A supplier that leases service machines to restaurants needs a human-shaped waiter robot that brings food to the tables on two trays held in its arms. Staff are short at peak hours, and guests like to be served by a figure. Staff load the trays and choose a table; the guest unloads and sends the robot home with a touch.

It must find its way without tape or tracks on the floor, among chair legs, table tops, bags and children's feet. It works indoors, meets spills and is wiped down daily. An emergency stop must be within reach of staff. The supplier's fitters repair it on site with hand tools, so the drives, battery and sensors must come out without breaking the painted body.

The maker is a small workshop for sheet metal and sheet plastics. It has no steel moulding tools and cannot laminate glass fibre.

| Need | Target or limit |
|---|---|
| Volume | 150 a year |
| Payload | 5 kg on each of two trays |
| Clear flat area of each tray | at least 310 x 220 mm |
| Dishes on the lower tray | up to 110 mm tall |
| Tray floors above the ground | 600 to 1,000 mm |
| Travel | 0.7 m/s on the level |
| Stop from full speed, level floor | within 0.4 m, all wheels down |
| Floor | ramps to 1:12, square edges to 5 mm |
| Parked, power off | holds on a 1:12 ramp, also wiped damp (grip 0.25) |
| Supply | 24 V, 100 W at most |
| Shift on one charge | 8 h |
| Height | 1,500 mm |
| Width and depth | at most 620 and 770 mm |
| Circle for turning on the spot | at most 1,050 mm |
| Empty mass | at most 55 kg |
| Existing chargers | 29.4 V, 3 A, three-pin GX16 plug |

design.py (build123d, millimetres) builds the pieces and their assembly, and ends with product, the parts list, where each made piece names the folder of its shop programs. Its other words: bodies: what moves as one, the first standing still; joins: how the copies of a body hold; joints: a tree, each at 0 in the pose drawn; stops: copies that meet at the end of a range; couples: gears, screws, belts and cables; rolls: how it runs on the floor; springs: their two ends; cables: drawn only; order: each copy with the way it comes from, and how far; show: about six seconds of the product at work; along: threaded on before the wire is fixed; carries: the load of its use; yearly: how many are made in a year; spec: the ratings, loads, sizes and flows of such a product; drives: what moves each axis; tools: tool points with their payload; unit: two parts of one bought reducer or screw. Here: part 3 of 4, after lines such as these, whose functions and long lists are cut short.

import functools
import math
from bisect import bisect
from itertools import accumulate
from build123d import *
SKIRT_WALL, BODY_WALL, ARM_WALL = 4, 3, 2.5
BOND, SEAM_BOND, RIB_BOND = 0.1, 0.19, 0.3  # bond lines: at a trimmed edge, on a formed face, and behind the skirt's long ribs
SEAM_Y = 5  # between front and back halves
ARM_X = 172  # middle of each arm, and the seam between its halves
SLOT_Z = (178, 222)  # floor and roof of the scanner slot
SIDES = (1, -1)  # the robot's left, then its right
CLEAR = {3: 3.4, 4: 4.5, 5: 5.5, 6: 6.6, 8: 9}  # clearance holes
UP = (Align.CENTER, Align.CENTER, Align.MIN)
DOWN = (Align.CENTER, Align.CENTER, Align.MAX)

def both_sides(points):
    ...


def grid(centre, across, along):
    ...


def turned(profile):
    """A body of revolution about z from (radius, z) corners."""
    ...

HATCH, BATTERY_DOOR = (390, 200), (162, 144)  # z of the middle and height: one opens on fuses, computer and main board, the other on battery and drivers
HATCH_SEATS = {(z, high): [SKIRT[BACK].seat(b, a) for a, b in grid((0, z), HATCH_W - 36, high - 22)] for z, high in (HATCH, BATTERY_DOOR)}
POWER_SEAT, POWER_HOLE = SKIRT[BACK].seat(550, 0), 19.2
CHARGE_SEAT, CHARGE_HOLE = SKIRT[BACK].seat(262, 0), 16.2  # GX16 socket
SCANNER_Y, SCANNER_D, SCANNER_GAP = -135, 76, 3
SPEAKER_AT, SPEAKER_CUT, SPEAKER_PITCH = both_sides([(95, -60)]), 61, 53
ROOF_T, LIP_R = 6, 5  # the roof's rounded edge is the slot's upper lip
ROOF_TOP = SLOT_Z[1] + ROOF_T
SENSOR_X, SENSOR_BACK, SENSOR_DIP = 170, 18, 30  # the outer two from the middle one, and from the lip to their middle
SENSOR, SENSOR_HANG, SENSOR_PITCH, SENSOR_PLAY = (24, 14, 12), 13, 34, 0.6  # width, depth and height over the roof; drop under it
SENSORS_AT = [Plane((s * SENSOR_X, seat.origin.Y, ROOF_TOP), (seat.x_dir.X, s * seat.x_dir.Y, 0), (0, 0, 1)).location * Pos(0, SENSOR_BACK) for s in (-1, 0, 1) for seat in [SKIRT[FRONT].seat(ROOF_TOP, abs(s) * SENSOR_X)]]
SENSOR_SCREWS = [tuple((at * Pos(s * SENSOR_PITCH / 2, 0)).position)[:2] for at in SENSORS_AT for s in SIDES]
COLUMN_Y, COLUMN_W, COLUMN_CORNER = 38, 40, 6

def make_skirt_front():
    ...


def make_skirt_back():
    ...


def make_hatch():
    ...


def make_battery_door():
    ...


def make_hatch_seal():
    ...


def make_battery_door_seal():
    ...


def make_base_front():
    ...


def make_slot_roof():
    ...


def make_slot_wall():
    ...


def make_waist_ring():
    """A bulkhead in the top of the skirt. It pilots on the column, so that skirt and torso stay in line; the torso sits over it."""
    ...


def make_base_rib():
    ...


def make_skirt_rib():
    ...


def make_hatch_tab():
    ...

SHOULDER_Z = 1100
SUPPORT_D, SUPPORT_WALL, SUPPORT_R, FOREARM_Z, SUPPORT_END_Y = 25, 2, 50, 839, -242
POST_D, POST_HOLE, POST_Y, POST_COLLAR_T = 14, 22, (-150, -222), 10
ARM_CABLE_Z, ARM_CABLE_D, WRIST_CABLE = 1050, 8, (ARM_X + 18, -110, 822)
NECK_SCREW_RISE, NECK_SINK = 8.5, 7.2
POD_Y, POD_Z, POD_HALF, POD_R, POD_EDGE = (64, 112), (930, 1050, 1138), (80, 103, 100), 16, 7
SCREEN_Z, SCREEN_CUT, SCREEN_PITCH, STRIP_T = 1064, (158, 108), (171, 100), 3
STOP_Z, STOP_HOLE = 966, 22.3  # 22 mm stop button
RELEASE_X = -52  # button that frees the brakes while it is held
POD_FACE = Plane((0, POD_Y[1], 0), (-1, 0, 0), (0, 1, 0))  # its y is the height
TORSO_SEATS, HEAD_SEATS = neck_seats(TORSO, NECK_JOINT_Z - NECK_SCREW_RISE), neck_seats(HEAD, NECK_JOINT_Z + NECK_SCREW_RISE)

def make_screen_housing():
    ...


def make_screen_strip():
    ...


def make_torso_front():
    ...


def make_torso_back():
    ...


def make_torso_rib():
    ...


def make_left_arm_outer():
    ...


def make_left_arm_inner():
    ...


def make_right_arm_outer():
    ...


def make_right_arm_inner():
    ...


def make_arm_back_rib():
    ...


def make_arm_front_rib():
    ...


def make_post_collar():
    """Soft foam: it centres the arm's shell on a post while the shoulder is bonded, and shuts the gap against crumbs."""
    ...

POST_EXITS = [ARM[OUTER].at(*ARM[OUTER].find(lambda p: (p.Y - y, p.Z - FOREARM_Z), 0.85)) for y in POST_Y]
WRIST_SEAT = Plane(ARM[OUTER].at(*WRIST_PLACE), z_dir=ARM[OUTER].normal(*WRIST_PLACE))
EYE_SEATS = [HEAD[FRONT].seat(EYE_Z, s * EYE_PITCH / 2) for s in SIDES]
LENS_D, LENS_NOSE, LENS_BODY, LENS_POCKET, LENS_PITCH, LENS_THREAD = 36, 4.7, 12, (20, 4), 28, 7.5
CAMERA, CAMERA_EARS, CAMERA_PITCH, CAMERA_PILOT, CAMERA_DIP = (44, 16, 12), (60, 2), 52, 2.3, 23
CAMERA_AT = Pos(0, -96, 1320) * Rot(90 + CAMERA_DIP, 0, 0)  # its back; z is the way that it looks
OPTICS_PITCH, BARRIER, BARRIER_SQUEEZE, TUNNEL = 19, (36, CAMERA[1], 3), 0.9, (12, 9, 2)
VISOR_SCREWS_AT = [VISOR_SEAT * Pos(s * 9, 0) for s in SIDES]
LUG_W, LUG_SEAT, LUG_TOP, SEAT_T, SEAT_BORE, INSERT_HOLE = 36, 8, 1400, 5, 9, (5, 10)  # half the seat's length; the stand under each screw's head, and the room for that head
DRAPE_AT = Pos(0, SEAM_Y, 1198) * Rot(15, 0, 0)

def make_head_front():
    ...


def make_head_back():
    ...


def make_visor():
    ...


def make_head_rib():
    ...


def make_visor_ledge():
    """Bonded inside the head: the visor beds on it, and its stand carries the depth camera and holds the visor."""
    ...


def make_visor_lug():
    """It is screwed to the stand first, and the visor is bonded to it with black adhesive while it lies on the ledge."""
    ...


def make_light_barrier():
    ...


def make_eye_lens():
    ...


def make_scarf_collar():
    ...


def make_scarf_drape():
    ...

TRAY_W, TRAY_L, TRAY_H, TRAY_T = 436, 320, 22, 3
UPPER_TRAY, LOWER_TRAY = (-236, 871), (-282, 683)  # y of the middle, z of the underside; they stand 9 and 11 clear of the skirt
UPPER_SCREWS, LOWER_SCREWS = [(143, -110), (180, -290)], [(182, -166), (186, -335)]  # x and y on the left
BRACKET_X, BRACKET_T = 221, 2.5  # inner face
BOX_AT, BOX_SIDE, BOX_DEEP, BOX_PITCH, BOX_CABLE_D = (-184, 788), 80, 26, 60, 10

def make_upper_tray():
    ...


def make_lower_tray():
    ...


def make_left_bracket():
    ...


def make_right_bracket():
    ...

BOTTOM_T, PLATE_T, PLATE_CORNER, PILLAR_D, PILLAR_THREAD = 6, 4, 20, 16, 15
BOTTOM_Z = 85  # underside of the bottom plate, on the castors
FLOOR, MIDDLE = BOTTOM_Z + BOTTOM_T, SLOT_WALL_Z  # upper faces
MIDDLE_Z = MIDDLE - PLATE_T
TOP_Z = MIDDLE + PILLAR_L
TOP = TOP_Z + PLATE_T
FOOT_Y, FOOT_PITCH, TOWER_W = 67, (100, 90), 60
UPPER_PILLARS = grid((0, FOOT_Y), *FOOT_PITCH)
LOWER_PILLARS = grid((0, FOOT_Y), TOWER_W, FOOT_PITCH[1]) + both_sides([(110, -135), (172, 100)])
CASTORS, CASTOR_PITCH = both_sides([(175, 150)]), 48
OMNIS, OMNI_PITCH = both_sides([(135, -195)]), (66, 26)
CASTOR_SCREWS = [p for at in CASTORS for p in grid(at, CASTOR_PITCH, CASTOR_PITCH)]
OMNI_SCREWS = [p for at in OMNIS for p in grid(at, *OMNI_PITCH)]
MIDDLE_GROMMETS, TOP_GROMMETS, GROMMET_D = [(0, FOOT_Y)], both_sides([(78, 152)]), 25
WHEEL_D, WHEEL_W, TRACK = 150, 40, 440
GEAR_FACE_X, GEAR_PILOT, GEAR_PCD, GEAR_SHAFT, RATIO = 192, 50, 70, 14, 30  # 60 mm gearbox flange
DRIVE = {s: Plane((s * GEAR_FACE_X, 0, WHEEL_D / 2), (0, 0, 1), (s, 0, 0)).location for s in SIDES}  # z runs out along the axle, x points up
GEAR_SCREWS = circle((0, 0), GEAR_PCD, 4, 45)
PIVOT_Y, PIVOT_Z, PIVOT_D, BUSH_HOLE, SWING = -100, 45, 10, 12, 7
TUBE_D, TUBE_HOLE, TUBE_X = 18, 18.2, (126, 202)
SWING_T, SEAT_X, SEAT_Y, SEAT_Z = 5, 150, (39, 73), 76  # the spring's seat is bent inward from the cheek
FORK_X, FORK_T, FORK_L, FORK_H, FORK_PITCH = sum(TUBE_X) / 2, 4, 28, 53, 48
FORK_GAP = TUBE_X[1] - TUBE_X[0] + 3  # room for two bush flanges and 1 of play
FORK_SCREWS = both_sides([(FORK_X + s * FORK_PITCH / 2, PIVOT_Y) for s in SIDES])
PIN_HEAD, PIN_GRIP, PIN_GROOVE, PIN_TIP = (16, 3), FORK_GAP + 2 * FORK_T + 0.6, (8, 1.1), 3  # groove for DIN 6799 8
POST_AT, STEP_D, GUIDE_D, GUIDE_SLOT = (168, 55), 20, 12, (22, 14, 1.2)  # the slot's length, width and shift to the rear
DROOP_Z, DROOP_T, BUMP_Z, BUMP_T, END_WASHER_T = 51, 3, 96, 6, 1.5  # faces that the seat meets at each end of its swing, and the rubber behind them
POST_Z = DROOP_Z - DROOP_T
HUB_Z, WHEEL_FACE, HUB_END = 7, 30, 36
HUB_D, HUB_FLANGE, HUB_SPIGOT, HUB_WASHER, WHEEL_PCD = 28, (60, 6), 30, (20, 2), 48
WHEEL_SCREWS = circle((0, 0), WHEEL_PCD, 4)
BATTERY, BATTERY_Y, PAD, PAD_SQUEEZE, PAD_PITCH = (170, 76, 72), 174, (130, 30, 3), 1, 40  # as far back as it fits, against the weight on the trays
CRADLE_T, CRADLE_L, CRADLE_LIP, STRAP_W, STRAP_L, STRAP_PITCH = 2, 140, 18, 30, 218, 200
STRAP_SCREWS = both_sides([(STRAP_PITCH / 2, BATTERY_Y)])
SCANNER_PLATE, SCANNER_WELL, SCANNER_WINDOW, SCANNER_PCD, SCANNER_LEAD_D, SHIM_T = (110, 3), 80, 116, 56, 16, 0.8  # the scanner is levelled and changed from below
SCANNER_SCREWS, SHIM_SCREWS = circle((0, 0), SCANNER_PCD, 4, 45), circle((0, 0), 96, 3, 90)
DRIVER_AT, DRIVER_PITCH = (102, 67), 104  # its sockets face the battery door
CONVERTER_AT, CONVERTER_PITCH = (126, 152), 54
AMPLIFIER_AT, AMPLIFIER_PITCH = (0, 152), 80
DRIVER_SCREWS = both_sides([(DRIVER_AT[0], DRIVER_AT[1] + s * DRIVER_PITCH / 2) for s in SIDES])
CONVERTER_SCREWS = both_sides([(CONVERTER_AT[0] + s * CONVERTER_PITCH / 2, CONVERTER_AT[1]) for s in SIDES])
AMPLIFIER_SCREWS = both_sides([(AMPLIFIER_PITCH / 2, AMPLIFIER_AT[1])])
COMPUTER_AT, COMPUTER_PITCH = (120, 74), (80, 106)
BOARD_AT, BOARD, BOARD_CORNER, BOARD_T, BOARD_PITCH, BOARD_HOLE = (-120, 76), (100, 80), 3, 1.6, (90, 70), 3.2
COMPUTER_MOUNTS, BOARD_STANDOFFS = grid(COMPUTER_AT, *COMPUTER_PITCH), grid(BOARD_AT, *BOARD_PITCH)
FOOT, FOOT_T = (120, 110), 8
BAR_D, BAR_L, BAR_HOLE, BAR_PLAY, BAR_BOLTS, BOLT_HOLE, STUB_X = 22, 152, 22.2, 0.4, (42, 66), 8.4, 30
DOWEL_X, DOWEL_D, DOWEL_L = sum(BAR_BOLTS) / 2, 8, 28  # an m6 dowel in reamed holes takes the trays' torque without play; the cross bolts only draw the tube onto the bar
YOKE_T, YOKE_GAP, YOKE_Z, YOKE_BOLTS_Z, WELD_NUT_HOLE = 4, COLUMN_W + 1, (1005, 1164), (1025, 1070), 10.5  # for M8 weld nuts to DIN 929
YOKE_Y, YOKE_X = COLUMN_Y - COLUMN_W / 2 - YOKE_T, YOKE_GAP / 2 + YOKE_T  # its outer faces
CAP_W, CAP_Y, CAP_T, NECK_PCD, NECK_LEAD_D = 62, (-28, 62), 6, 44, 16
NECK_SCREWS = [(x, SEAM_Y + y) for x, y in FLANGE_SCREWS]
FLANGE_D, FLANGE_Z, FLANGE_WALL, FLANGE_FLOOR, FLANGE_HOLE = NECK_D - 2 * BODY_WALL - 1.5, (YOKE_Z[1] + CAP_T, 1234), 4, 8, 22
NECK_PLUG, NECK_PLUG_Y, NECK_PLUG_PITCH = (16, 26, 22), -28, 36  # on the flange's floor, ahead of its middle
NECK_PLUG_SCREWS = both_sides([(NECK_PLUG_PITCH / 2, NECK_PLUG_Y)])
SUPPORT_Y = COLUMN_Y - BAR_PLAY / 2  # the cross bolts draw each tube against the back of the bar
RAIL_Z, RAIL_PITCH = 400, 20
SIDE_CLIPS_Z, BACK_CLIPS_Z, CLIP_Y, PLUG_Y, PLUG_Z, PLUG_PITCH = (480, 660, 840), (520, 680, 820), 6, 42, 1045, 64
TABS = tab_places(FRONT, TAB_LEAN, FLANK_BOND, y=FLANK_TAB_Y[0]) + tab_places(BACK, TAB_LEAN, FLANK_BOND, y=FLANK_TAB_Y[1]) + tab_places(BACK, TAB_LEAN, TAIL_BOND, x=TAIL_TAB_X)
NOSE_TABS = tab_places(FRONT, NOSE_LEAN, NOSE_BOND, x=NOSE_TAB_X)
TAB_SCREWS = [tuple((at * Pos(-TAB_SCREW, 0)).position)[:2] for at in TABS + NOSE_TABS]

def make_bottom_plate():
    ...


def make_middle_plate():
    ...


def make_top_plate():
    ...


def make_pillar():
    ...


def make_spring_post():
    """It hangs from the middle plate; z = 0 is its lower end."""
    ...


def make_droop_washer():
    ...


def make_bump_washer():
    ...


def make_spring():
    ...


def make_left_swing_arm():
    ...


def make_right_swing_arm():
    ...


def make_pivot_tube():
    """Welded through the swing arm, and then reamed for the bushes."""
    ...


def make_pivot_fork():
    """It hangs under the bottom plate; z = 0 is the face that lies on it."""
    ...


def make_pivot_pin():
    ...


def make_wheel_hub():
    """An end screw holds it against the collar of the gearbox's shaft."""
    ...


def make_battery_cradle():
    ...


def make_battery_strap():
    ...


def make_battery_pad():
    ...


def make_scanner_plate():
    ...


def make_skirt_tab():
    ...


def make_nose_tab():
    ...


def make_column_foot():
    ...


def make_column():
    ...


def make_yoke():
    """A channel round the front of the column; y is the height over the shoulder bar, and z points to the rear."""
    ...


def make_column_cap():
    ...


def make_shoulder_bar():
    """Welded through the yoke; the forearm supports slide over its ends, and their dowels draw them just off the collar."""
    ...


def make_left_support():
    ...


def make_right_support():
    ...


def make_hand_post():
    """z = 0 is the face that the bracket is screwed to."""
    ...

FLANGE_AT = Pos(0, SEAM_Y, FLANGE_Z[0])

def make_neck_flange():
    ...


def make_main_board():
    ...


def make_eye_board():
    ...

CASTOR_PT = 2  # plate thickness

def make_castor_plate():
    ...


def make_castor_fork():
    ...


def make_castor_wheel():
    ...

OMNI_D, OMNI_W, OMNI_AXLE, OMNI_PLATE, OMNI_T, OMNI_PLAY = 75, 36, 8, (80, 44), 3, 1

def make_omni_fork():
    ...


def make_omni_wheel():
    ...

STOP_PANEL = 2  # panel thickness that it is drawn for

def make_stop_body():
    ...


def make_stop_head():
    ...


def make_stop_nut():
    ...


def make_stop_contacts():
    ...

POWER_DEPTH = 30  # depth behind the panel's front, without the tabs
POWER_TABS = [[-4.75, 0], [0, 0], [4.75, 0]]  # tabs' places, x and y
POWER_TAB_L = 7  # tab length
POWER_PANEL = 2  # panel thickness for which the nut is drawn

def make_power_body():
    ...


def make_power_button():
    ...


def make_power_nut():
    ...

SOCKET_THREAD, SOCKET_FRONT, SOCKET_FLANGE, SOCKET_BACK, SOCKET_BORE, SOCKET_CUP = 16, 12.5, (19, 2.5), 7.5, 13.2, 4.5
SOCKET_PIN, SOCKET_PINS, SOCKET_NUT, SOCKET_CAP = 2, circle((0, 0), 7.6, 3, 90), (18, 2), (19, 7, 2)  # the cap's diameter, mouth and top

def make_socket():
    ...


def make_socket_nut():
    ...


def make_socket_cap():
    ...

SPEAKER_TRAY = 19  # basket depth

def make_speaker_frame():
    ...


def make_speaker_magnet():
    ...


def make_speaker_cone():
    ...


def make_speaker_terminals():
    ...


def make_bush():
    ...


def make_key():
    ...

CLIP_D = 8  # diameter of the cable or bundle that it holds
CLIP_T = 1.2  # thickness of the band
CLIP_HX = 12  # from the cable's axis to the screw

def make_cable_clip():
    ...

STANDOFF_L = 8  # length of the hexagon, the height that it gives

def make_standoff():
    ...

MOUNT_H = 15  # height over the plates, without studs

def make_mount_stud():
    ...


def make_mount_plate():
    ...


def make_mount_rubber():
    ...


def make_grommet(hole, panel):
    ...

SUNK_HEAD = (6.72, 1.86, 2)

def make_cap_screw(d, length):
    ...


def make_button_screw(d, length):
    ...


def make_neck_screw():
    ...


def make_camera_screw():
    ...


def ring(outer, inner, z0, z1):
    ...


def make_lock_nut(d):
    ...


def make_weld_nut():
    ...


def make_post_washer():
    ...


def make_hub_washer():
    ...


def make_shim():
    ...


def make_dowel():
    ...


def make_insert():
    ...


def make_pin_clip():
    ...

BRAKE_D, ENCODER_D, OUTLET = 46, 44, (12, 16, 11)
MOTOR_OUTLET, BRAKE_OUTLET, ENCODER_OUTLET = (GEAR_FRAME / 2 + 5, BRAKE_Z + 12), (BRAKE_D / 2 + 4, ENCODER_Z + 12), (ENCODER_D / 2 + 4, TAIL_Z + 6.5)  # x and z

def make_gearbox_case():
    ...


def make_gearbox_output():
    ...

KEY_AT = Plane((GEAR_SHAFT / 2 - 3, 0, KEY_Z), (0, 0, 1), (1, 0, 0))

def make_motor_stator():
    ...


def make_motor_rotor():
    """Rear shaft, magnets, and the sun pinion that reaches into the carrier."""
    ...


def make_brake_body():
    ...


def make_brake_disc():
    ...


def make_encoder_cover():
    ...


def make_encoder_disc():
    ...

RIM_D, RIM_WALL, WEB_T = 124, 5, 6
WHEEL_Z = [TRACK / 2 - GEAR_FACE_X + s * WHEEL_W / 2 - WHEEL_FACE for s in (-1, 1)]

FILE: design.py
def make_wheel_rim():
    (near, far), r, inner, bore = WHEEL_Z, RIM_D / 2, RIM_D / 2 - RIM_WALL, HUB_SPIGOT / 2
    with BuildPart() as rim:
        add(turned([(bore, 0), (inner, 0), (inner, near), (r, near), (r, far), (inner, far), (inner, WEB_T), (bore, WEB_T)]))
        with Locations(*WHEEL_SCREWS):
            Hole(CLEAR[5] / 2)
        with PolarLocations(43, 6):
            Hole(9)
    return rim.part


def make_tyre():
    with BuildPart() as tyre:
        add(ring(WHEEL_D, RIM_D, *WHEEL_Z))
        fillet(tyre.edges().filter_by(GeomType.CIRCLE).group_by(SortBy.RADIUS)[-1], 7)
    return tyre.part


def make_battery():
    with BuildPart() as battery:
        Box(*BATTERY, align=UP)
        fillet(battery.edges(), 3)
    return battery.part


SCANNER_H, EAR_T = 41, 2
DRIVER, CONVERTER, AMPLIFIER, COMPUTER, PLUG = (76, 96, 34), (32, 44, 18), (30, 70, 18), (100, 92, 42), (30, 50, 20)  # width, length, height of their cases
DRIVER_SOCKETS = {"supply": -28, "CAN": -14, "encoder": 0, "brake": 14, "motor": 28}  # along the driver's rear face
DRIVER_PLUG, SOCKET_Z, PLUG_SUNK, PLUG_KEY = (11, 24, 12), 20, 8, 2


def make_scanner():
    with BuildPart() as scanner:
        add(turned([(0, 0), (SCANNER_D / 2, 0), (SCANNER_D / 2, 18), (SCANNER_D / 2 - 3, 21), (SCANNER_D / 2 - 5, SCANNER_H), (0, SCANNER_H)]))
        fillet(scanner.faces().sort_by(Axis.Z)[-1].edges(), 3)
        with Locations(*SCANNER_SCREWS):
            Cylinder(3 / 2, 7, align=UP, mode=Mode.SUBTRACT)  # M3
    return scanner.part


@functools.cache
def make_module(case, pitch, across=0, fins=0):
    """A cased unit on a flange with M4 holes at its ends, and cooling fins."""
    width, length, high = case
    with BuildPart() as module:
        with BuildSketch():
            RectangleRounded(width, pitch + 8, 2)
            with GridLocations(across, pitch, 2 if across else 1, 2):
                Circle(CLEAR[4] / 2, mode=Mode.SUBTRACT)
        extrude(amount=EAR_T)
        with BuildSketch():
            RectangleRounded(width, length, 2)
        extrude(amount=high)
        if fins:
            with Locations((0, 0, high)), GridLocations(width / (fins + 1), 0, fins, 1):
                Box(0.6 * width / (fins + 1), length, 7, align=DOWN, mode=Mode.SUBTRACT)
    return module.part


def make_driver_plug():
    """y = 0 is the driver's face."""
    width, length, high = DRIVER_PLUG
    with BuildPart(mode=Mode.PRIVATE) as plug:
        with Locations((0, length / 2 - PLUG_SUNK)):
            Box(width, length, high)
            with Locations((0, 0, high / 2)):
                Box(PLUG_KEY, length, PLUG_KEY)
    return plug.part


def make_driver():
    with BuildPart() as driver:
        add(make_module(DRIVER, DRIVER_PITCH))
        with Locations(*[(x, DRIVER[1] / 2, SOCKET_Z) for x in DRIVER_SOCKETS.values()]):
            add(make_driver_plug(), mode=Mode.SUBTRACT)
    return driver.part


def make_depth_camera():
    with BuildPart() as camera:
        with BuildSketch():
            RectangleRounded(CAMERA_EARS[0], CAMERA[1], 2)
            with GridLocations(CAMERA_PITCH, 0, 2, 1):
                Circle(CLEAR[3] / 2, mode=Mode.SUBTRACT)
        extrude(amount=CAMERA_EARS[1])
        with BuildSketch():
            RectangleRounded(*CAMERA[:2], 2)
        extrude(amount=CAMERA[2])
        with Locations((0, 0, CAMERA[2])), GridLocations(OPTICS_PITCH, 0, 2, 1):  # emitter and lens
            Cylinder(2.5, 0.3, align=DOWN, mode=Mode.SUBTRACT)
    return camera.part


def make_floor_sensor():
    """z = 0 is the roof's top; it looks toward -y and down."""
    (wide, deep, high), low = SENSOR, -ROOF_T - SENSOR_HANG
    with BuildPart() as sensor:
        with BuildSketch(Plane.YZ):
            Polygon((deep / 2, high), (-deep / 2, high), (-deep / 2, -ROOF_T), (SENSOR_HANG * math.tan(math.radians(SENSOR_DIP)) - deep / 2, low), (deep / 2, low), align=None)
        extrude(amount=wide / 2, both=True)
        with BuildSketch():
            RectangleRounded(SENSOR_PITCH + 8, deep - 4, 2)
            with GridLocations(SENSOR_PITCH, 0, 2, 1):
                Circle(CLEAR[3] / 2, mode=Mode.SUBTRACT)
        extrude(amount=EAR_T)
    return sensor.part


RAIL_L, RAIL, RAIL_HAT, RAIL_T = 300, (35, 7.5), 27, 1  # EN 60715
MODULE_W, MODULE_H, MODULE_DEEP, MODULE_NOSE = 18, 85, 51, (45, 69)
# The devices on the rail, from right to left: width, and height of the handle
RAIL_DEVICES = {"Regulator-2": (2 * MODULE_W, 0), "Charging diode-1": (MODULE_W, 0), "Charging fuse-1": (MODULE_W, 30), "Main fuse-1": (MODULE_W, 30), "Control fuse-1": (MODULE_W, 30), "Distribution block-1": (3 * MODULE_W, 0),
                "Circuit breaker-1": (MODULE_W, 8), "Motor relay-1": (MODULE_W, 0), "Motor relay-2": (MODULE_W, 0), "Safety relay-1": (22.5, 0), "Regulator-1": (2 * MODULE_W, 0), "Off-delay relay-1": (MODULE_W, 0)}
RAIL_EDGES = [0, *accumulate(width for width, _ in RAIL_DEVICES.values())]
DEVICE_X = {name: (a + b - RAIL_EDGES[-1]) / 2 for name, a, b in zip(RAIL_DEVICES, RAIL_EDGES, RAIL_EDGES[1:])}


def make_rail():
    (wide, high), half = RAIL, RAIL_HAT / 2
    edge = [(half, 0), (half, high - RAIL_T), (wide / 2, high - RAIL_T), (wide / 2, high), (half - RAIL_T, high), (half - RAIL_T, RAIL_T)]
    with BuildPart() as rail:
        with BuildSketch(Plane.YZ):
            Polygon(*edge, *[(-y, z) for y, z in edge[::-1]], align=None)
        extrude(amount=RAIL_L / 2, both=True)
        with GridLocations(RAIL_PITCH, 0, 2, 1):
            Hole(CLEAR[4] / 2)
    return rail.part


@functools.cache
def make_rail_module(width, handle=0):
    """A device for the 35 mm rail, with a screw terminal in each shoulder; handle is the height of its lever or drawer."""
    (wide, high), (nose, deep) = RAIL, MODULE_NOSE
    edge = [(wide / 2, high), (wide / 2, high - RAIL_T), (wide / 2 - 0.6, high - RAIL_T), (wide / 2 - 0.6, 2), (MODULE_H / 2, 2), (MODULE_H / 2, MODULE_DEEP), (nose / 2, MODULE_DEEP), (nose / 2, deep)]
    with BuildPart() as device:
        with BuildSketch(Plane.YZ):
            Polygon(*edge, *[(-y, z) for y, z in edge[::-1]], align=None)
        extrude(amount=width / 2 - 0.1, both=True)
        with Locations((0, 0, MODULE_DEEP)), GridLocations(MODULE_W, (MODULE_H + nose) / 2, round(width / MODULE_W), 2):
            Cylinder(3.5, 8, align=DOWN, mode=Mode.SUBTRACT)
        if handle:
            with Locations((0, 0, deep)):
                Box(width - 6, handle, 6, align=UP)
    return device.part


BEZEL, SCREEN_GLASS, SCREEN_DEEP = (182, 126, 5), (154, 90, 1), 26


def make_screen_case():
    with BuildPart() as case:
        with BuildSketch():
            RectangleRounded(*BEZEL[:2], 6)
            with GridLocations(*SCREEN_PITCH, 2, 2):
                Circle(CLEAR[3] / 2, mode=Mode.SUBTRACT)
        extrude(amount=BEZEL[2])
        chamfer(case.faces().sort_by(Axis.Z)[-1].outer_wire().edges(), 1)
        with BuildSketch():
            RectangleRounded(SCREEN_CUT[0] - 2, SCREEN_CUT[1] - 2, 4)
        extrude(amount=-SCREEN_DEEP)
        add(make_screen_glass(), mode=Mode.SUBTRACT)
    return case.part


def make_screen_glass():
    with BuildPart(mode=Mode.PRIVATE) as glass:
        with Locations((0, 0, BEZEL[2])):
            Box(*SCREEN_GLASS, align=DOWN)
    return glass.part


# Button box: a bright frame on the box holds a black glass with a lit ring
TOUCH_RING, TOUCH_GLASS, FRAME_T, BOX_SEAM, BOX_THREAD = (34, 27), (66, 2), 6, 0.6, 12


def make_button_box():
    with BuildPart() as box:
        with BuildSketch():
            RectangleRounded(BOX_SIDE, BOX_SIDE, 4)
        extrude(amount=BOX_DEEP - FRAME_T)
        chamfer(box.faces().sort_by(Axis.Z)[-1].edges(), BOX_SEAM)
        with GridLocations(BOX_PITCH, 0, 2, 1):
            Cylinder(4 / 2, BOX_THREAD, align=UP, mode=Mode.SUBTRACT)  # M4
    return box.part


def make_button_frame():
    with BuildPart() as frame:
        with BuildSketch(Plane.XY.offset(BOX_DEEP)):
            RectangleRounded(BOX_SIDE, BOX_SIDE, 4)
        extrude(amount=-FRAME_T)
        chamfer(frame.faces().sort_by(Axis.Z)[-1].edges(), 2)
        chamfer(frame.faces().sort_by(Axis.Z)[0].edges(), BOX_SEAM)
        with BuildSketch(Plane.XY.offset(BOX_DEEP)):
            RectangleRounded(TOUCH_GLASS[0], TOUCH_GLASS[0], 2)
        extrude(amount=-TOUCH_GLASS[1], mode=Mode.SUBTRACT)
    return frame.part


def make_touch_glass():
    with BuildPart() as glass:
        with BuildSketch(Plane.XY.offset(BOX_DEEP)):
            RectangleRounded(TOUCH_GLASS[0], TOUCH_GLASS[0], 2)
        extrude(amount=-TOUCH_GLASS[1])
        add(make_touch_pad(), mode=Mode.SUBTRACT)
    return glass.part


def make_touch_pad():
    return ring(*TOUCH_RING, BOX_DEEP - TOUCH_GLASS[1] / 2, BOX_DEEP)


# ---------------------------------------------------------------- Places
FLIP = Rot(180, 0, 0)


def over(points, z):
    return [Pos(x, y, z) for x, y in points]


def under(points, z):
    return [Pos(x, y, z) * FLIP for x, y in points]


def outward(s, x, y, z):
    """A place on the left or right whose z points out to that side and whose x points back."""
    return Plane((s * x, y, z), (0, 1, 0), (s, 0, 0)).location


def on_drives(points, z):
    return [DRIVE[s] * Pos(x, y, z) for s in SIDES for x, y in points]


def on_rail(name):
    return RAIL_AT * Pos(DEVICE_X[name], 0) * make_rail_module(*RAIL_DEVICES[name])


AXLE = [(0, 0)]
POSTS = both_sides([POST_AT])
CASTORS_AT = [at * Rot(0, 0, -90) for at in over(CASTORS, BOTTOM_Z)]
OMNIS_AT = over(OMNIS, BOTTOM_Z)
PINS_AT = [outward(s, FORK_X - FORK_GAP / 2 - FORK_T, PIVOT_Y, PIVOT_Z) * FLIP for s in SIDES]  # they draw out inward
BUSHES_AT = [outward(s, x, PIVOT_Y, PIVOT_Z) * turn for s in SIDES for x, turn in zip(TUBE_X[::-1], (Rot(), FLIP))]
RIBS_AT = [Pos(0, SEAM_Y), Pos(0, SEAM_Y) * Rot(0, 0, 180)]
ARM_RIBS_AT = over(both_sides([(ARM_X, 0)]), 0)
DRIVER_PLUGS_AT = over(both_sides([(DRIVER_AT[0] + x, DRIVER_AT[1] + DRIVER[1] / 2) for x in DRIVER_SOCKETS.values()]), MIDDLE + SOCKET_Z)
BATTERY_Z = FLOOR + CRADLE_T + PAD[2]
PADS_AT = [*over([(0, BATTERY_Y + s * PAD_PITCH / 2) for s in SIDES], BATTERY_Z - PAD[2]), Pos(0, BATTERY_Y, BATTERY_Z + BATTERY[2] - PAD_SQUEEZE)]
SCANNER_Z = MIDDLE_Z - SHIM_T  # its foot
SCANNER_AT = Pos(0, SCANNER_Y, SCANNER_Z - SCANNER_PLATE[1])
RAIL_AT = Plane((0, COLUMN_Y + COLUMN_W / 2, RAIL_Z), (1, 0, 0), (0, 1, 0)).location
CLIPS_AT = [*[outward(s, COLUMN_W / 2, COLUMN_Y + CLIP_Y - CLIP_HX, z) for s in SIDES for z in SIDE_CLIPS_Z],
            *[Plane((CLIP_HX - CLIP_Y, COLUMN_Y + COLUMN_W / 2, z), (-1, 0, 0), (0, 1, 0)).location for z in BACK_CLIPS_Z]]
YOKE_AT = Plane((0, YOKE_Y, SHOULDER_Z), (-1, 0, 0), (0, 1, 0)).location
STOP_PLUG_AT, PLUG_AT = (outward(s, YOKE_X, PLUG_Y, PLUG_Z) for s in SIDES)
NECK_PLUG_AT = FLANGE_AT * Pos(0, NECK_PLUG_Y, FLANGE_FLOOR) * Rot(0, 0, 90)
SPEAKERS_AT = under(SPEAKER_AT, SLOT_Z[1])
SPEAKER_SCREWS = [p for at in SPEAKER_AT for p in grid(at, SPEAKER_PITCH, SPEAKER_PITCH)]
DOOR_SEATS = HATCH_SEATS[HATCH] + HATCH_SEATS[BATTERY_DOOR]
HATCH_TABS_AT = [seat.location * Pos(0, 0, -SKIRT_WALL - 2 * BOND) * Rot(0, 0, 0 if seat.origin.Z > z else 180) for (z, _), seats in HATCH_SEATS.items() for seat in seats]
SOCKET_AT = CHARGE_SEAT.location * Pos(0, 0, -SKIRT_WALL)
SCREEN_AT, STOP_AT, RELEASE_AT = (POD_FACE.location * Pos(-x, z) for x, z in ((0, SCREEN_Z), (0, STOP_Z), (RELEASE_X, STOP_Z)))
EYE_BOARDS_AT = [seat.location * Pos(0, 0, -LENS_NOSE - LENS_BODY - BOARD_T) for seat in EYE_SEATS]
HAND_POSTS_AT = [outward(s, BRACKET_X, y, FOREARM_Z) for s in SIDES for y in POST_Y]
BOXES_AT = [outward(s, BRACKET_X + BRACKET_T, *BOX_AT) for s in SIDES]
TRAY_SCREWS = [(both_sides(screws), z) for screws, (_, z) in ((LOWER_SCREWS, LOWER_TRAY), (UPPER_SCREWS, UPPER_TRAY))]

if __name__ == "__main__":
    pillar, post, droop_washer, bump_washer, spring, pad = make_pillar(), make_spring_post(), make_droop_washer(), make_bump_washer(), make_spring(), make_battery_pad()
    fork, pin, tube, hub, skirt_tab, nose_tab, hatch_tab = make_pivot_fork(), make_pivot_pin(), make_pivot_tube(), make_wheel_hub(), make_skirt_tab(), make_nose_tab(), make_hatch_tab()
    base_rib, skirt_rib, torso_rib, head_rib, back_rib, front_rib = make_base_rib(), make_skirt_rib(), make_torso_rib(), make_head_rib(), make_arm_back_rib(), make_arm_front_rib()
    hand_post, collar, strip, lens, eye_board, neck_screw = make_hand_post(), make_post_collar(), make_screen_strip(), make_eye_lens(), make_eye_board(), make_neck_screw()
    shim, weld_nut, driver, driver_plug = make_shim(), make_weld_nut(), make_driver(), make_driver_plug()
    omni_fork, omni_wheel, floor_sensor, dowel, insert = make_omni_fork(), make_omni_wheel(), make_floor_sensor(), make_dowel(), make_insert()
    castor_plate, castor_fork, castor_wheel, bush, grommet, clip, standoff = make_castor_plate(), make_castor_fork(), make_castor_wheel(), make_bush(), make_grommet(GROMMET_D, PLATE_T), make_cable_clip(), make_standoff()
    assembly = Compound(children=[
        Pos(0, 0, BOTTOM_Z) * make_bottom_plate(),  # Bottom plate-1
        Pos(0, 0, MIDDLE_Z) * make_middle_plate(),  # Middle plate-1
        Pos(0, 0, TOP_Z) * make_top_plate(),  # Top plate-1
        *[at * pillar for at in over(LOWER_PILLARS, FLOOR) + over(UPPER_PILLARS, MIDDLE)],  # Pillar
        *[at * make_button_screw(8, 16) for at in under(LOWER_PILLARS, BOTTOM_Z) + over(LOWER_PILLARS, MIDDLE) + under(UPPER_PILLARS, MIDDLE_Z)],  # Pillar screw
        *[at * castor_plate for at in CASTORS_AT],  # Castor plate
        *[at * castor_fork for at in CASTORS_AT],  # Castor fork
        *[at * castor_wheel for at in CASTORS_AT],  # Castor wheel
        *[at * omni_fork for at in OMNIS_AT],  # Omni fork
        *[at * omni_wheel for at in OMNIS_AT],  # Omni wheel
        *[at * make_button_screw(6, 10) for at in under(CASTOR_SCREWS, BOTTOM_Z - CASTOR_PT) + under(OMNI_SCREWS, BOTTOM_Z - OMNI_T)],  # Castor screw
        *[at * fork for at in under(both_sides([(FORK_X, PIVOT_Y)]), BOTTOM_Z)],  # Pivot fork
        *[at * make_button_screw(6, 12) for at in under(FORK_SCREWS, BOTTOM_Z - FORK_T)],  # Fork screw
        *[at * pin for at in PINS_AT],  # Pivot pin
        *[at * Pos(0, 0, -PIN_GRIP - 1.05) * Rot(0, 0, -90 * s) * make_pin_clip() for s, at in zip(SIDES, PINS_AT)],  # Pin clip

        *[at * post for at in over(POSTS, POST_Z)],  # Spring post
        *[at * make_button_screw(6, 12) for at in under(POSTS, POST_Z - END_WASHER_T) + over(POSTS, MIDDLE)],  # Post screw
        *[at * make_post_washer() for at in under(POSTS, POST_Z)],  # Post washer
        *[at * droop_washer for at in over(POSTS, POST_Z)],  # Droop washer
        *[at * bump_washer for at in over(POSTS, BUMP_Z)],  # Bump washer
        *[at * spring for at in over(POSTS, SEAT_Z)],  # Spring
        make_left_swing_arm(),  # Left swing arm-1
        make_right_swing_arm(),  # Right swing arm-1
        *[outward(s, TUBE_X[0], PIVOT_Y, PIVOT_Z) * tube for s in SIDES],  # Pivot tube
        *[at * bush for at in BUSHES_AT],  # Pivot bush
        *[at * make_gearbox_case() for at in DRIVE.values()],  # Gearbox case
        *[at * make_gearbox_output() for at in DRIVE.values()],  # Gearbox output
        *[at * make_motor_stator() for at in DRIVE.values()],  # Motor stator
        *[at * make_motor_rotor() for at in DRIVE.values()],  # Motor rotor
        *[at * make_brake_body() for at in DRIVE.values()],  # Brake body
        *[at * make_brake_disc() for at in DRIVE.values()],  # Brake disc
        *[at * make_encoder_cover() for at in DRIVE.values()],  # Encoder cover
        *[at * make_encoder_disc() for at in DRIVE.values()],  # Encoder disc
        *[at * KEY_AT.location * make_key() for at in DRIVE.values()],  # Key
        *[at * make_cap_screw(5, 16) for at in on_drives(GEAR_SCREWS, SWING_T)],  # Housing screw
        *[at * hub for at in DRIVE.values()],  # Wheel hub
        *[at * make_hub_washer() for at in on_drives(AXLE, HUB_END)],  # Hub washer
        *[at * make_cap_screw(5, 12) for at in on_drives(AXLE, HUB_END + HUB_WASHER[1])],  # Hub screw
        *[at * make_wheel_rim() for at in on_drives(AXLE, WHEEL_FACE)],  # Wheel rim
        *[at * make_tyre() for at in on_drives(AXLE, WHEEL_FACE)],  # Tyre
        *[at * make_cap_screw(5, 12) for at in on_drives(WHEEL_SCREWS, WHEEL_FACE + WEB_T)],  # Wheel screw
        Pos(0, BATTERY_Y, FLOOR) * Rot(0, 0, 90) * make_battery_cradle(),  # Battery cradle-1
        *[at * pad for at in PADS_AT],  # Battery pad
        Pos(0, BATTERY_Y, BATTERY_Z) * make_battery(),  # Battery-1
        Pos(0, BATTERY_Y, FLOOR + CRADLE_T) * make_battery_strap(),  # Battery strap-1
        *[at * make_button_screw(4, 10) for at in over(STRAP_SCREWS, FLOOR + 2 * CRADLE_T)],  # Strap screw
        *[at * grommet for at in over(MIDDLE_GROMMETS, MIDDLE) + over(TOP_GROMMETS, TOP)],  # Grommet
        SCANNER_AT * make_scanner_plate(),  # Scanner plate-1
        SCANNER_AT * Pos(0, 0, SCANNER_PLATE[1]) * make_scanner(),  # Laser scanner-1
        *[SCANNER_AT * at * make_button_screw(3, 8) for at in under(SCANNER_SCREWS, 0)],  # Scanner screw
        *[SCANNER_AT * at * shim for at in over(SHIM_SCREWS, SCANNER_PLATE[1])],  # Shim
        *[SCANNER_AT * at * make_button_screw(4, 8) for at in under(SHIM_SCREWS, 0)],  # Shim screw
        *[at * driver for at in over(both_sides([DRIVER_AT]), MIDDLE)],  # Servo driver
        *[at * driver_plug for at in DRIVER_PLUGS_AT],  # Driver plug
        Pos(*CONVERTER_AT, TOP) * Rot(0, 0, 90) * make_module(CONVERTER, CONVERTER_PITCH),  # Converter 12 V-1
        Pos(-CONVERTER_AT[0], CONVERTER_AT[1], TOP) * Rot(0, 0, 90) * make_module(CONVERTER, CONVERTER_PITCH),  # Converter 5 V-1
        Pos(*AMPLIFIER_AT, TOP) * Rot(0, 0, 90) * make_module(AMPLIFIER, AMPLIFIER_PITCH),  # Amplifier-1
        *[at * make_button_screw(4, 6) for at in over(DRIVER_SCREWS, MIDDLE + EAR_T) + over(CONVERTER_SCREWS + AMPLIFIER_SCREWS, TOP + EAR_T)],  # Module screw
        *[at * make_mount_stud() for at in over(COMPUTER_MOUNTS, TOP)],  # Mount stud
        *[at * make_mount_rubber() for at in over(COMPUTER_MOUNTS, TOP)],  # Mount rubber
        *[at * make_mount_plate() for at in over(COMPUTER_MOUNTS, TOP)],  # Mount plate
        Pos(*COMPUTER_AT, TOP + MOUNT_H) * make_module(COMPUTER, COMPUTER_PITCH[1], COMPUTER_PITCH[0], 12),  # Computer-1
        *[at * make_button_screw(4, 5) for at in over(COMPUTER_MOUNTS, TOP + MOUNT_H + EAR_T)],  # Computer screw
        *[at * standoff for at in over(BOARD_STANDOFFS, TOP)],  # Standoff
        Pos(*BOARD_AT, TOP + STANDOFF_L) * make_main_board(),  # Main board-1
        *[at * make_button_screw(3, 6) for at in over(BOARD_STANDOFFS, TOP + STANDOFF_L + BOARD_T)],  # Board screw
        Pos(0, FOOT_Y, TOP) * make_column_foot(),  # Column foot-1
        *[at * make_cap_screw(8, 25) for at in over(UPPER_PILLARS, TOP + FOOT_T)],  # Foot bolt
        Pos(0, COLUMN_Y) * make_column(),  # Column-1
        YOKE_AT * make_yoke(),  # Yoke-1
        *[YOKE_AT * Pos(0, z - SHOULDER_Z) * FLIP * weld_nut for z in YOKE_BOLTS_Z],  # Yoke nut
        *[YOKE_AT * Pos(0, z - SHOULDER_Z, YOKE_T + COLUMN_W) * make_cap_screw(8, 55) for z in YOKE_BOLTS_Z],  # Yoke bolt
        Pos(0, 0, YOKE_Z[1]) * make_column_cap(),  # Column cap-1
        FLANGE_AT * make_grommet(NECK_LEAD_D, CAP_T),  # Neck grommet-1
        outward(1, 0, COLUMN_Y, SHOULDER_Z) * make_shoulder_bar(),  # Shoulder bar-1
        RAIL_AT * make_rail(),  # Rail-1
        *[RAIL_AT * Pos(s * RAIL_PITCH / 2, 0, RAIL_T) * make_button_screw(4, 6) for s in SIDES],  # Rail screw
        on_rail("Charging diode-1"),  # Charging diode-1
        on_rail("Charging fuse-1"),  # Charging fuse-1
        on_rail("Main fuse-1"),  # Main fuse-1
        on_rail("Control fuse-1"),  # Control fuse-1
        on_rail("Distribution block-1"),  # Distribution block-1
        on_rail("Circuit breaker-1"),  # Circuit breaker-1
        on_rail("Motor relay-1"),  # Motor relay-1
        on_rail("Motor relay-2"),  # Motor relay-2
        on_rail("Safety relay-1"),  # Safety relay-1
        on_rail("Regulator-1"),  # Regulator-1
        on_rail("Regulator-2"),  # Regulator-2
        on_rail("Off-delay relay-1"),  # Off-delay relay-1
        *[at * clip for at in CLIPS_AT],  # Cable clip
        *[at * Pos(CLIP_HX, 0, 2 * CLIP_T + 0.2) * make_button_screw(4, 8) for at in CLIPS_AT],  # Clip screw
        PLUG_AT * make_module(PLUG, PLUG_PITCH),  # Waist plug-1
        STOP_PLUG_AT * make_module(PLUG, PLUG_PITCH),  # Stop plug-1
        *[at * Pos(0, s * PLUG_PITCH / 2, EAR_T) * make_button_screw(4, 6) for at in (PLUG_AT, STOP_PLUG_AT) for s in SIDES],  # Plug screw
        make_skirt_back(),  # Skirt back-1
        make_skirt_front(),  # Skirt front-1
        make_base_front(),  # Base front-1
        make_slot_roof(),  # Slot roof-1
        make_slot_wall(),  # Slot wall-1
        make_waist_ring(),  # Waist ring-1
        *[at * base_rib for at in RIBS_AT],  # Base rib
        *[at * skirt_rib for at in RIBS_AT],  # Skirt rib
        *[at * skirt_tab for at in TABS],  # Skirt tab
        *[at * nose_tab for at in NOSE_TABS],  # Nose tab
        *[at * make_button_screw(5, 12) for at in under(TAB_SCREWS, BOTTOM_Z)],  # Skirt screw
        *[at * make_speaker_frame() for at in SPEAKERS_AT],  # Speaker frame
        *[at * make_speaker_magnet() for at in SPEAKERS_AT],  # Speaker magnet
        *[at * make_speaker_cone() for at in SPEAKERS_AT],  # Speaker cone
        *[at * make_speaker_terminals() for at in SPEAKERS_AT],  # Speaker terminals
        *[at * make_button_screw(3, 12) for at in under(SPEAKER_SCREWS, SLOT_Z[1] - 0.8)],  # Speaker screw
        *[at * make_lock_nut(3) for at in over(SPEAKER_SCREWS, ROOF_TOP)],  # Speaker nut
        *[at * floor_sensor for at in SENSORS_AT],  # Floor sensor
        *[at * make_button_screw(3, 14) for at in under(SENSOR_SCREWS, SLOT_Z[1])],  # Sensor screw
        *[at * make_lock_nut(3) for at in over(SENSOR_SCREWS, ROOF_TOP + EAR_T)],  # Sensor nut
        make_hatch_seal(),  # Hatch seal-1
        make_battery_door_seal(),  # Battery door seal-1
        make_hatch(),  # Hatch-1
        make_battery_door(),  # Battery door-1
        *[at * hatch_tab for at in HATCH_TABS_AT],  # Hatch tab
        *[seat.location * make_button_screw(4, 10) for seat in DOOR_SEATS],  # Hatch screw
        POWER_SEAT.location * make_power_body(),  # Power switch body-1
        POWER_SEAT.location * make_power_button(),  # Power switch button-1
        POWER_SEAT.location * Pos(0, 0, POWER_PANEL - SKIRT_WALL) * make_power_nut(),  # Power switch nut-1
        SOCKET_AT * make_socket(),  # Charging socket-1
        SOCKET_AT * make_socket_nut(),  # Charging socket nut-1
        SOCKET_AT * make_socket_cap(),  # Charging cap-1
        FLANGE_AT * make_neck_flange(),  # Neck flange-1
        *[at * make_cap_screw(5, 16) for at in over(NECK_SCREWS, FLANGE_Z[0] + FLANGE_FLOOR)],  # Flange screw
        NECK_PLUG_AT * make_module(NECK_PLUG, NECK_PLUG_PITCH),  # Neck plug-1
        *[FLANGE_AT * at * make_button_screw(4, 8) for at in over(NECK_PLUG_SCREWS, FLANGE_FLOOR + EAR_T)],  # Neck plug screw
        make_torso_front(),  # Torso front-1
        make_torso_back(),  # Torso back-1
        *[at * torso_rib for at in RIBS_AT],  # Torso rib
        make_screen_housing(),  # Screen housing-1
        *[seat.location * Pos(0, 0, (SUNK_HEAD[0] - NECK_SINK) / 2) * neck_screw for seat in TORSO_SEATS + HEAD_SEATS],  # Neck screw
        *[SCREEN_AT * Pos(s * SCREEN_PITCH[0] / 2, 0, -BODY_WALL) * strip for s in SIDES],  # Screen strip
        SCREEN_AT * make_screen_case(),  # Touchscreen case-1
        SCREEN_AT * make_screen_glass(),  # Touchscreen glass-1
        *[SCREEN_AT * at * make_button_screw(3, 12) for at in over(grid((0, 0), *SCREEN_PITCH), BEZEL[2])],  # Screen screw
        STOP_AT * make_stop_body(),  # Stop button body-1
        STOP_AT * make_stop_head(),  # Stop button head-1
        STOP_AT * Pos(0, 0, STOP_PANEL - BODY_WALL) * make_stop_nut(),  # Stop button nut-1
        STOP_AT * make_stop_contacts(),  # Stop button contacts-1
        RELEASE_AT * make_power_body(),  # Release switch body-1
        RELEASE_AT * make_power_button(),  # Release switch button-1
        RELEASE_AT * Pos(0, 0, POWER_PANEL - BODY_WALL) * make_power_nut(),  # Release switch nut-1
        make_left_support(),  # Left support-1
        make_right_support(),  # Right support-1
        *[Plane((s * x, SUPPORT_Y + SUPPORT_D / 2, SHOULDER_Z), z_dir=(0, 1, 0)).location * make_cap_screw(8, 25) for s in SIDES for x in BAR_BOLTS],  # Cross bolt
        *[Plane((s * DOWEL_X, SUPPORT_Y - DOWEL_L / 2, SHOULDER_Z), z_dir=(0, 1, 0)).location * dowel for s in SIDES],  # Shoulder dowel
        *[at * hand_post for at in HAND_POSTS_AT],  # Hand post
        *[outward(s, *at) * collar for s in SIDES for at in POST_EXITS],  # Post collar
        make_left_arm_outer(),  # Left arm outer-1
        make_left_arm_inner(),  # Left arm inner-1
        make_right_arm_outer(),  # Right arm outer-1
        make_right_arm_inner(),  # Right arm inner-1
        *[at * back_rib for at in ARM_RIBS_AT],  # Arm back rib
        *[at * front_rib for at in ARM_RIBS_AT],  # Arm front rib
        make_head_front(),  # Head front-1
        make_head_back(),  # Head back-1
        *[at * head_rib for at in RIBS_AT],  # Head rib
        make_visor_ledge(),  # Visor ledge-1
        CAMERA_AT * make_depth_camera(),  # Depth camera-1
        *[CAMERA_AT * Pos(s * CAMERA_PITCH / 2, 0, CAMERA_EARS[1]) * make_camera_screw() for s in SIDES],  # Camera screw
        CAMERA_AT * Pos(0, 0, CAMERA[2]) * make_light_barrier(),  # Light barrier-1
        make_visor(),  # Visor-1
        make_visor_lug(),  # Visor lug-1
        *[at * insert for at in VISOR_SCREWS_AT],  # Visor insert
        *[at * Pos(0, 0, SEAT_T) * make_button_screw(4, 12) for at in VISOR_SCREWS_AT],  # Visor screw
        *[seat.location * lens for seat in EYE_SEATS],  # Eye lens
        *[at * eye_board for at in EYE_BOARDS_AT],  # Eye board
        *[at * Pos(s * LENS_PITCH / 2, 0) * FLIP * make_button_screw(3, 8) for at in EYE_BOARDS_AT for s in SIDES],  # Eye screw
        Pos(0, SEAM_Y) * make_scarf_collar(),  # Scarf collar-1
        DRAPE_AT * make_scarf_drape(),  # Scarf drape-1
        make_left_bracket(),  # Left bracket-1
        make_right_bracket(),  # Right bracket-1
        *[at * Pos(0, 0, BRACKET_T) * make_button_screw(6, 12) for at in HAND_POSTS_AT],  # Bracket screw
        *[at * make_button_box() for at in BOXES_AT],  # Button box
        *[at * make_button_frame() for at in BOXES_AT],  # Button frame
        *[at * make_touch_glass() for at in BOXES_AT],  # Touch glass
        *[at * make_touch_pad() for at in BOXES_AT],  # Touch pad
        *[at * Pos(s * BOX_PITCH / 2, 0, -BRACKET_T) * FLIP * make_button_screw(4, 12) for at in BOXES_AT for s in SIDES],  # Box screw
        Pos(0, *UPPER_TRAY) * make_upper_tray(),  # Upper tray-1
        Pos(0, *LOWER_TRAY) * make_lower_tray(),  # Lower tray-1
        *[at * make_button_screw(4, 12) for screws, z in TRAY_SCREWS for at in over(screws, z + TRAY_T)],  # Tray screw
        *[at * make_lock_nut(4) for screws, z in TRAY_SCREWS for at in under(screws, z - BRACKET_T)],  # Tray nut
    ])


# ---------------------------------------------------------------- Cables
# Supply: 24 V 15 Ah lithium pack, 15 A at most -> 15 A fuse -> distribution block (2.5 mm2 wires). Every minus returns through the block.
# Charging, 29.4 V 3 A: socket -> diode -> 5 A fuse -> block, so that the socket's pins are dead. Its pilot pin tells the main board of the plug, and the drives stay off.
# 24 V drives, 2 x 5 A peak: block -> two motor relays in series -> 10 A breaker -> block -> each servo driver (2 x 1.5 mm2), which limits its own inrush.
#   Each driver takes 18 to 36 V, feeds its motor (3 x 0.75 mm2), switches its brake (0.3 A) and reads its encoder and Hall sensors, by three cables.
#   Contact stop: the robot stops when a wheel pushes 25 N more than speed and slope ask for 0.1 s (its tyre slips at 61 N on a grip of 0.4), or when the inertial sensor doesn't follow the wheels.
# Control, 21 to 29.4 V, 3 A: block -> 5 A fuse -> block -> power switch -> block -> both converters and the off-delay relay's coil (0.75 mm2).
# 24 V regulated, 0.8 A: control fuse -> off-delay relay's contact -> first regulator -> safety relay, whose delayed contacts feed both motor relays' coils and, by the block, each driver's brake supply.
#   Switched off under way, the main board falls silent and the drivers make their quick stop; the off-delay relay keeps motor relays and brakes fed for 2 s more.
# Brake release, 24 V regulated, 0.6 A: from the control fuse, ahead of the power switch -> stop plug -> release switch -> block -> second regulator -> block -> each driver's release input, which feeds the brake through a diode.
#   While it is held, a stopped or switched-off robot rolls. The computer shuts down with a tenth of the charge left, which is two hours for the brakes.
# Stop: both contacts of the button -> stop plug -> safety relay, in a cable of their own. The relay at once gives both drivers their quick stop, a ramp of 0.8 m/s2;
#   1 s later it drops both motor relays, and the brakes close on standing wheels.
# Restart: the safety relay's own 24 V loop runs through both motor relays' mirror contacts and a floating relay contact on the main board, which closes for 0.3 s when staff confirm on the screen.
# 12 V, 5 A converter: computer (1.5 A; feeds the amplifier, which feeds both loudspeakers, and the touchscreen, whose hub feeds the depth camera by the neck plug) and main board (0.5 A).
# 5 V, 3 A converter: laser scanner (0.4 A), whose data go to the computer.
# Main board: CAN to both drivers; 12 V (0.13 A) and CAN to the three floor sensors, which stop the robot at a foot or a drop; serial line to the computer, safety relay, charging pilot,
#   and the trunk to the waist plug; from there both touch buttons and, by the neck plug, both eye boards.
def cable(d, colour, *corners, start="frame"):
    """A cable from plug to plug through these corners, each rounded to 3.5 diameters."""
    corners = [Vector(c) for c in corners]
    ways = [(b - a).normalized() for a, b in zip(corners, corners[1:])]
    through = [(corners[0], ways[0])]
    for corner, a, b in zip(corners[1:], ways, ways[1:]):
        reach = 3.5 * d * math.tan(math.radians(a.get_angle(b)) / 2)
        through += [(corner - a * reach, a), (corner + b * reach, b)]
    through.append((corners[-1], ways[-1]))
    return {"d": d, "finish": f"{colour} PVC", "through": [["frame" if k else start, [round(v, 2) for v in p], [round(v, 4) for v in way]] for k, (p, way) in enumerate(through)]}


def rise(at, *heights):
    return [(*at, z) for z in heights]


def leads(panel, at, deep):
    """The first two corners of a wire that leaves a terminal behind a panel."""
    return [(panel * Pos(*at, -z)).position for z in (deep, deep + 12)]


def slot(s, across, along):
    """A cable's place in the left or right grommet of the top plate."""
    return s * (TOP_GROMMETS[0][0] + across), TOP_GROMMETS[0][1] + along


def into_driver(s, socket, y, across=0, up=0):
    """The last two corners of a cable that ends in a driver's plug."""
    return [(s * (DRIVER_AT[0] + DRIVER_SOCKETS[socket] + across), v, MIDDLE + SOCKET_Z + up) for v in (y, DRIVER_AT[1] + DRIVER[1] / 2 + DRIVER_PLUG[1] - PLUG_SUNK)]


def jumper(d, colour, a, b, y, face, bow=18):
    """A wire between two terminals on the upper or lower face of the rail's devices."""
    loop = face + math.copysign(bow, face - RAIL_Z)
    return cable(d, colour, *rise((a, y), face, loop), *rise((b, y), loop, face))


NAMES = {1: "left", -1: "right"}
CONVERTER_TOP, BOARD_TOP, BATTERY_TOP, PLUG_LOW, PLUG_FACE = TOP + CONVERTER[2], TOP + STANDOFF_L + BOARD_T, BATTERY_Z + BATTERY[2], PLUG_Z - PLUG[1] / 2, YOKE_X + PLUG[2]
RAIL_LOW, RAIL_HIGH = RAIL_Z - MODULE_H / 2, RAIL_Z + MODULE_H / 2
RELEASE_REGULATOR_X, DIODE_X, CHARGE_FUSE_X, FUSE_X, CONTROL_FUSE_X, BLOCK_X, BREAKER_X, RELAY_X, SECOND_RELAY_X, SAFETY_X, REGULATOR_X, DELAY_X = DEVICE_X.values()
PORTS_X, CLIP_OUT = COMPUTER_AT[0] - COMPUTER[0] / 2, COLUMN_W / 2 + CLIP_T + CLIP_D / 2
TRUNK, STOP_RUN, RELEASE_RUN = (CLIP_OUT, COLUMN_Y + CLIP_Y - CLIP_HX), (CLIP_HX - CLIP_Y + 1.8, COLUMN_Y + CLIP_OUT), (CLIP_HX - CLIP_Y - 2.2, COLUMN_Y + CLIP_OUT)
BOARD_PLUGS = {"trunk": (42, -12), "serial": (42, 15), "relay": (30, 33), "CAN": (12, 33), "supply": (-25, 33), "pilot": (20, -33), "floor": (-22, -33)}  # on the main board
JACK = {name: (BOARD_AT[0] + x, BOARD_AT[1] + y) for name, (x, y) in BOARD_PLUGS.items()}
NECK_TOP, NECK_ROWS = FLANGE_Z[0] + FLANGE_FLOOR + NECK_PLUG[2], [SEAM_Y + NECK_PLUG_Y + s * NECK_PLUG[0] / 4 for s in SIDES]  # the torso's leads, and the head's
EYE_PLUG = (0, -11)  # on the back of each eye board
# Both leads of the touchscreen plug into its back. Their loops in the chest let it come 120 out of its housing, where a hand reaches the plugs
SCREEN_BACK, SCREEN_LEAD, HUB_LEAD, LOOP_Y = POD_Y[1] - SCREEN_DEEP, (62, 1062), (54, 1078), (-100, -60)  # x and z of each plug, and the front of each loop
PILOT_LEAD, PLUS_LEAD, MINUS_LEAD = (leads(SOCKET_AT, SOCKET_PINS[k], SOCKET_BACK + SOCKET_CUP) for k in (0, 2, 1))


def motor_cables(s):
    """They sweep back over the bottom plate, with slack for the swing, and rise behind the middle plate."""
    return [cable(d, "black", (s * (GEAR_FACE_X + z), OUTLET[1] / 2, WHEEL_D / 2 + up), (s * (GEAR_FACE_X + z), 70, 118), (x, 115, 125), (x, y, 125), (x, y, high), end, start=f"{NAMES[s]} swing arm")
            for (up, z), d, socket in ((MOTOR_OUTLET, 6, "motor"), (BRAKE_OUTLET, 3, "brake"), (ENCODER_OUTLET, 5, "encoder")) for (x, y, high), end in [into_driver(s, socket, 154)]]


def arm_cable(s):
    wrist = [(s * p.X, p.Y, p.Z) for k in (-10, 16) for p in [WRIST_SEAT.origin + WRIST_SEAT.z_dir * k]]
    leaving = [(-PLUG_FACE, 32, 1030), (-60, 32, 1030), (-60, -6, 1040), (70, -6, 1046), (104, COLUMN_Y, ARM_CABLE_Z)] if s > 0 else [(-PLUG_FACE, COLUMN_Y, ARM_CABLE_Z)]
    inside = [(154, COLUMN_Y, ARM_CABLE_Z), (152, 34, 1000), (170, 10, 950), (190, 18, 905), (190, -20, 850), (189, -85, 840)]
    return cable(3, "white", *leaving, *[(s * x, y, z) for x, y, z in inside], *wrist, (s * 200, *BOX_AT), (s * (BRACKET_X + BRACKET_T), *BOX_AT))


def into_neck(x):
    """A lead from the torso comes up through the grommet, and turns down into the neck plug."""
    return [*rise((x / 2, SEAM_Y + 2), 1118, NECK_TOP + 22), *rise((x, NECK_ROWS[0]), NECK_TOP + 22, NECK_TOP)]


def head_cable(d, colour, x, *corners):
    """Its loop in the head lets the head lift 200 mm off the neck, where a hand reaches the plug."""
    return cable(d, colour, *rise((x, NECK_ROWS[1]), NECK_TOP, 1250), *rise((3 * x, 60), 1300, 1430), (4 * x, -20, 1430), *corners)


def sensor_lead(n, across, back):
    """The first two corners of a cable that leaves the rear of a floor sensor."""
    return [(SENSORS_AT[n] * Pos(across, SENSOR[1] / 2 + y, SENSOR[2] / 2)).position for y in (0, back)]


def speaker_wires(s):
    (x, y), z, tags = SPEAKER_AT[0], TOP + 12, SLOT_Z[1] + SPEAKER_TRAY + 1.3
    return [cable(1.6, colour, *[(s * (30 + shift), v, z) for v in (AMPLIFIER_AT[1] - AMPLIFIER[0] / 2, shift)], *rise((s * (x + shift), shift - 10), z, tags), (s * (x + shift), y + SPEAKER_CUT / 2 - 0.8, tags))
            for colour, shift in (("red", 3), ("black", -3))]


CABLES = [
    cable(4, "red", *rise((FUSE_X, 200), BATTERY_TOP, 200), *rise((FUSE_X, 182), 260, 328), *rise((FUSE_X, 100), 336, RAIL_LOW)),  # battery plus
    cable(4, "black", *rise((-20, 200), BATTERY_TOP, 200), *rise((-20, 182), 260, 328), *rise((-10, 102), 340, RAIL_LOW)),  # battery minus
    cable(2.4, "red", *PLUS_LEAD, (-4, 172, 346), (DIODE_X, 130, 346), *rise((DIODE_X, 100), 346, RAIL_LOW)),  # charging socket to its diode
    cable(2.4, "black", *MINUS_LEAD, (4, 172, 340), *rise((4, 102), 340, RAIL_LOW)),  # charging socket, minus
    cable(1.6, "white", *PILOT_LEAD, (0, 176, 280), (-100, 166, 306), *rise(JACK["pilot"], 306, BOARD_TOP)),  # charging pilot
    jumper(2.4, "red", DIODE_X, CHARGE_FUSE_X, 100, RAIL_HIGH),
    jumper(2.4, "red", CHARGE_FUSE_X, BLOCK_X - 22, 68, RAIL_LOW),
    jumper(3, "red", FUSE_X, BLOCK_X - 18, 100, RAIL_HIGH),
    jumper(3, "red", BLOCK_X + 18, RELAY_X, 100, RAIL_HIGH),
    jumper(3, "red", RELAY_X - 3, SECOND_RELAY_X + 3, 100, RAIL_LOW),
    jumper(3, "red", SECOND_RELAY_X, BREAKER_X, 92, RAIL_HIGH),
    jumper(3, "red", BREAKER_X, BLOCK_X + 12, 76, RAIL_LOW),
    jumper(2.4, "red", BLOCK_X - 14, CONTROL_FUSE_X, 76, RAIL_LOW),
    jumper(2.4, "red", CONTROL_FUSE_X, BLOCK_X - 12, 92, RAIL_HIGH),
    jumper(3, "grey", SAFETY_X, BLOCK_X + 20, 68, RAIL_LOW),  # quick stop and brake supply
    jumper(4, "grey", DELAY_X, BLOCK_X + 24, 106, RAIL_LOW, 26),  # block to off-delay relay: its coil, and the feed of its contact

    jumper(3, "grey", DELAY_X, REGULATOR_X - 9, 100, RAIL_HIGH),  # off-delay relay to first regulator
    jumper(3, "grey", REGULATOR_X, SAFETY_X + 6, 96, RAIL_LOW),  # first regulator to safety relay
    jumper(3, "orange", BLOCK_X - 24, RELEASE_REGULATOR_X, 76, RAIL_HIGH),  # block to second regulator
    jumper(3, "orange", RELEASE_REGULATOR_X, BLOCK_X - 24, 90, RAIL_LOW),  # and back
    *[jumper(3, "grey", SAFETY_X + 3, x, y, RAIL_HIGH) for x, y in ((RELAY_X, 82), (SECOND_RELAY_X, 100))],  # coil and mirror contact of each motor relay
    *[cable(2.4, "red", *leads(POWER_SEAT.location, tab, POWER_DEPTH + POWER_TAB_L), *rise((-tab[0], 84), 480, RAIL_HIGH)) for tab in POWER_TABS[::2]],  # block to power switch, and back
    *[cable(6, "grey", *rise((BLOCK_X + 20 * s, 97), RAIL_LOW, 326), (*slot(s, -4, 4), 300), *into_driver(s, "supply", slot(s, -4, 4)[1])) for s in SIDES],  # block to drivers: supply, quick stop, brake supply and brake release
    *[cable(4, "grey", *rise((BLOCK_X + 20 * s, 85), RAIL_LOW, 326), *rise((s * (CONVERTER_AT[0] + 12), CONVERTER_AT[1]), 316, CONVERTER_TOP)) for s in SIDES],  # block to converters
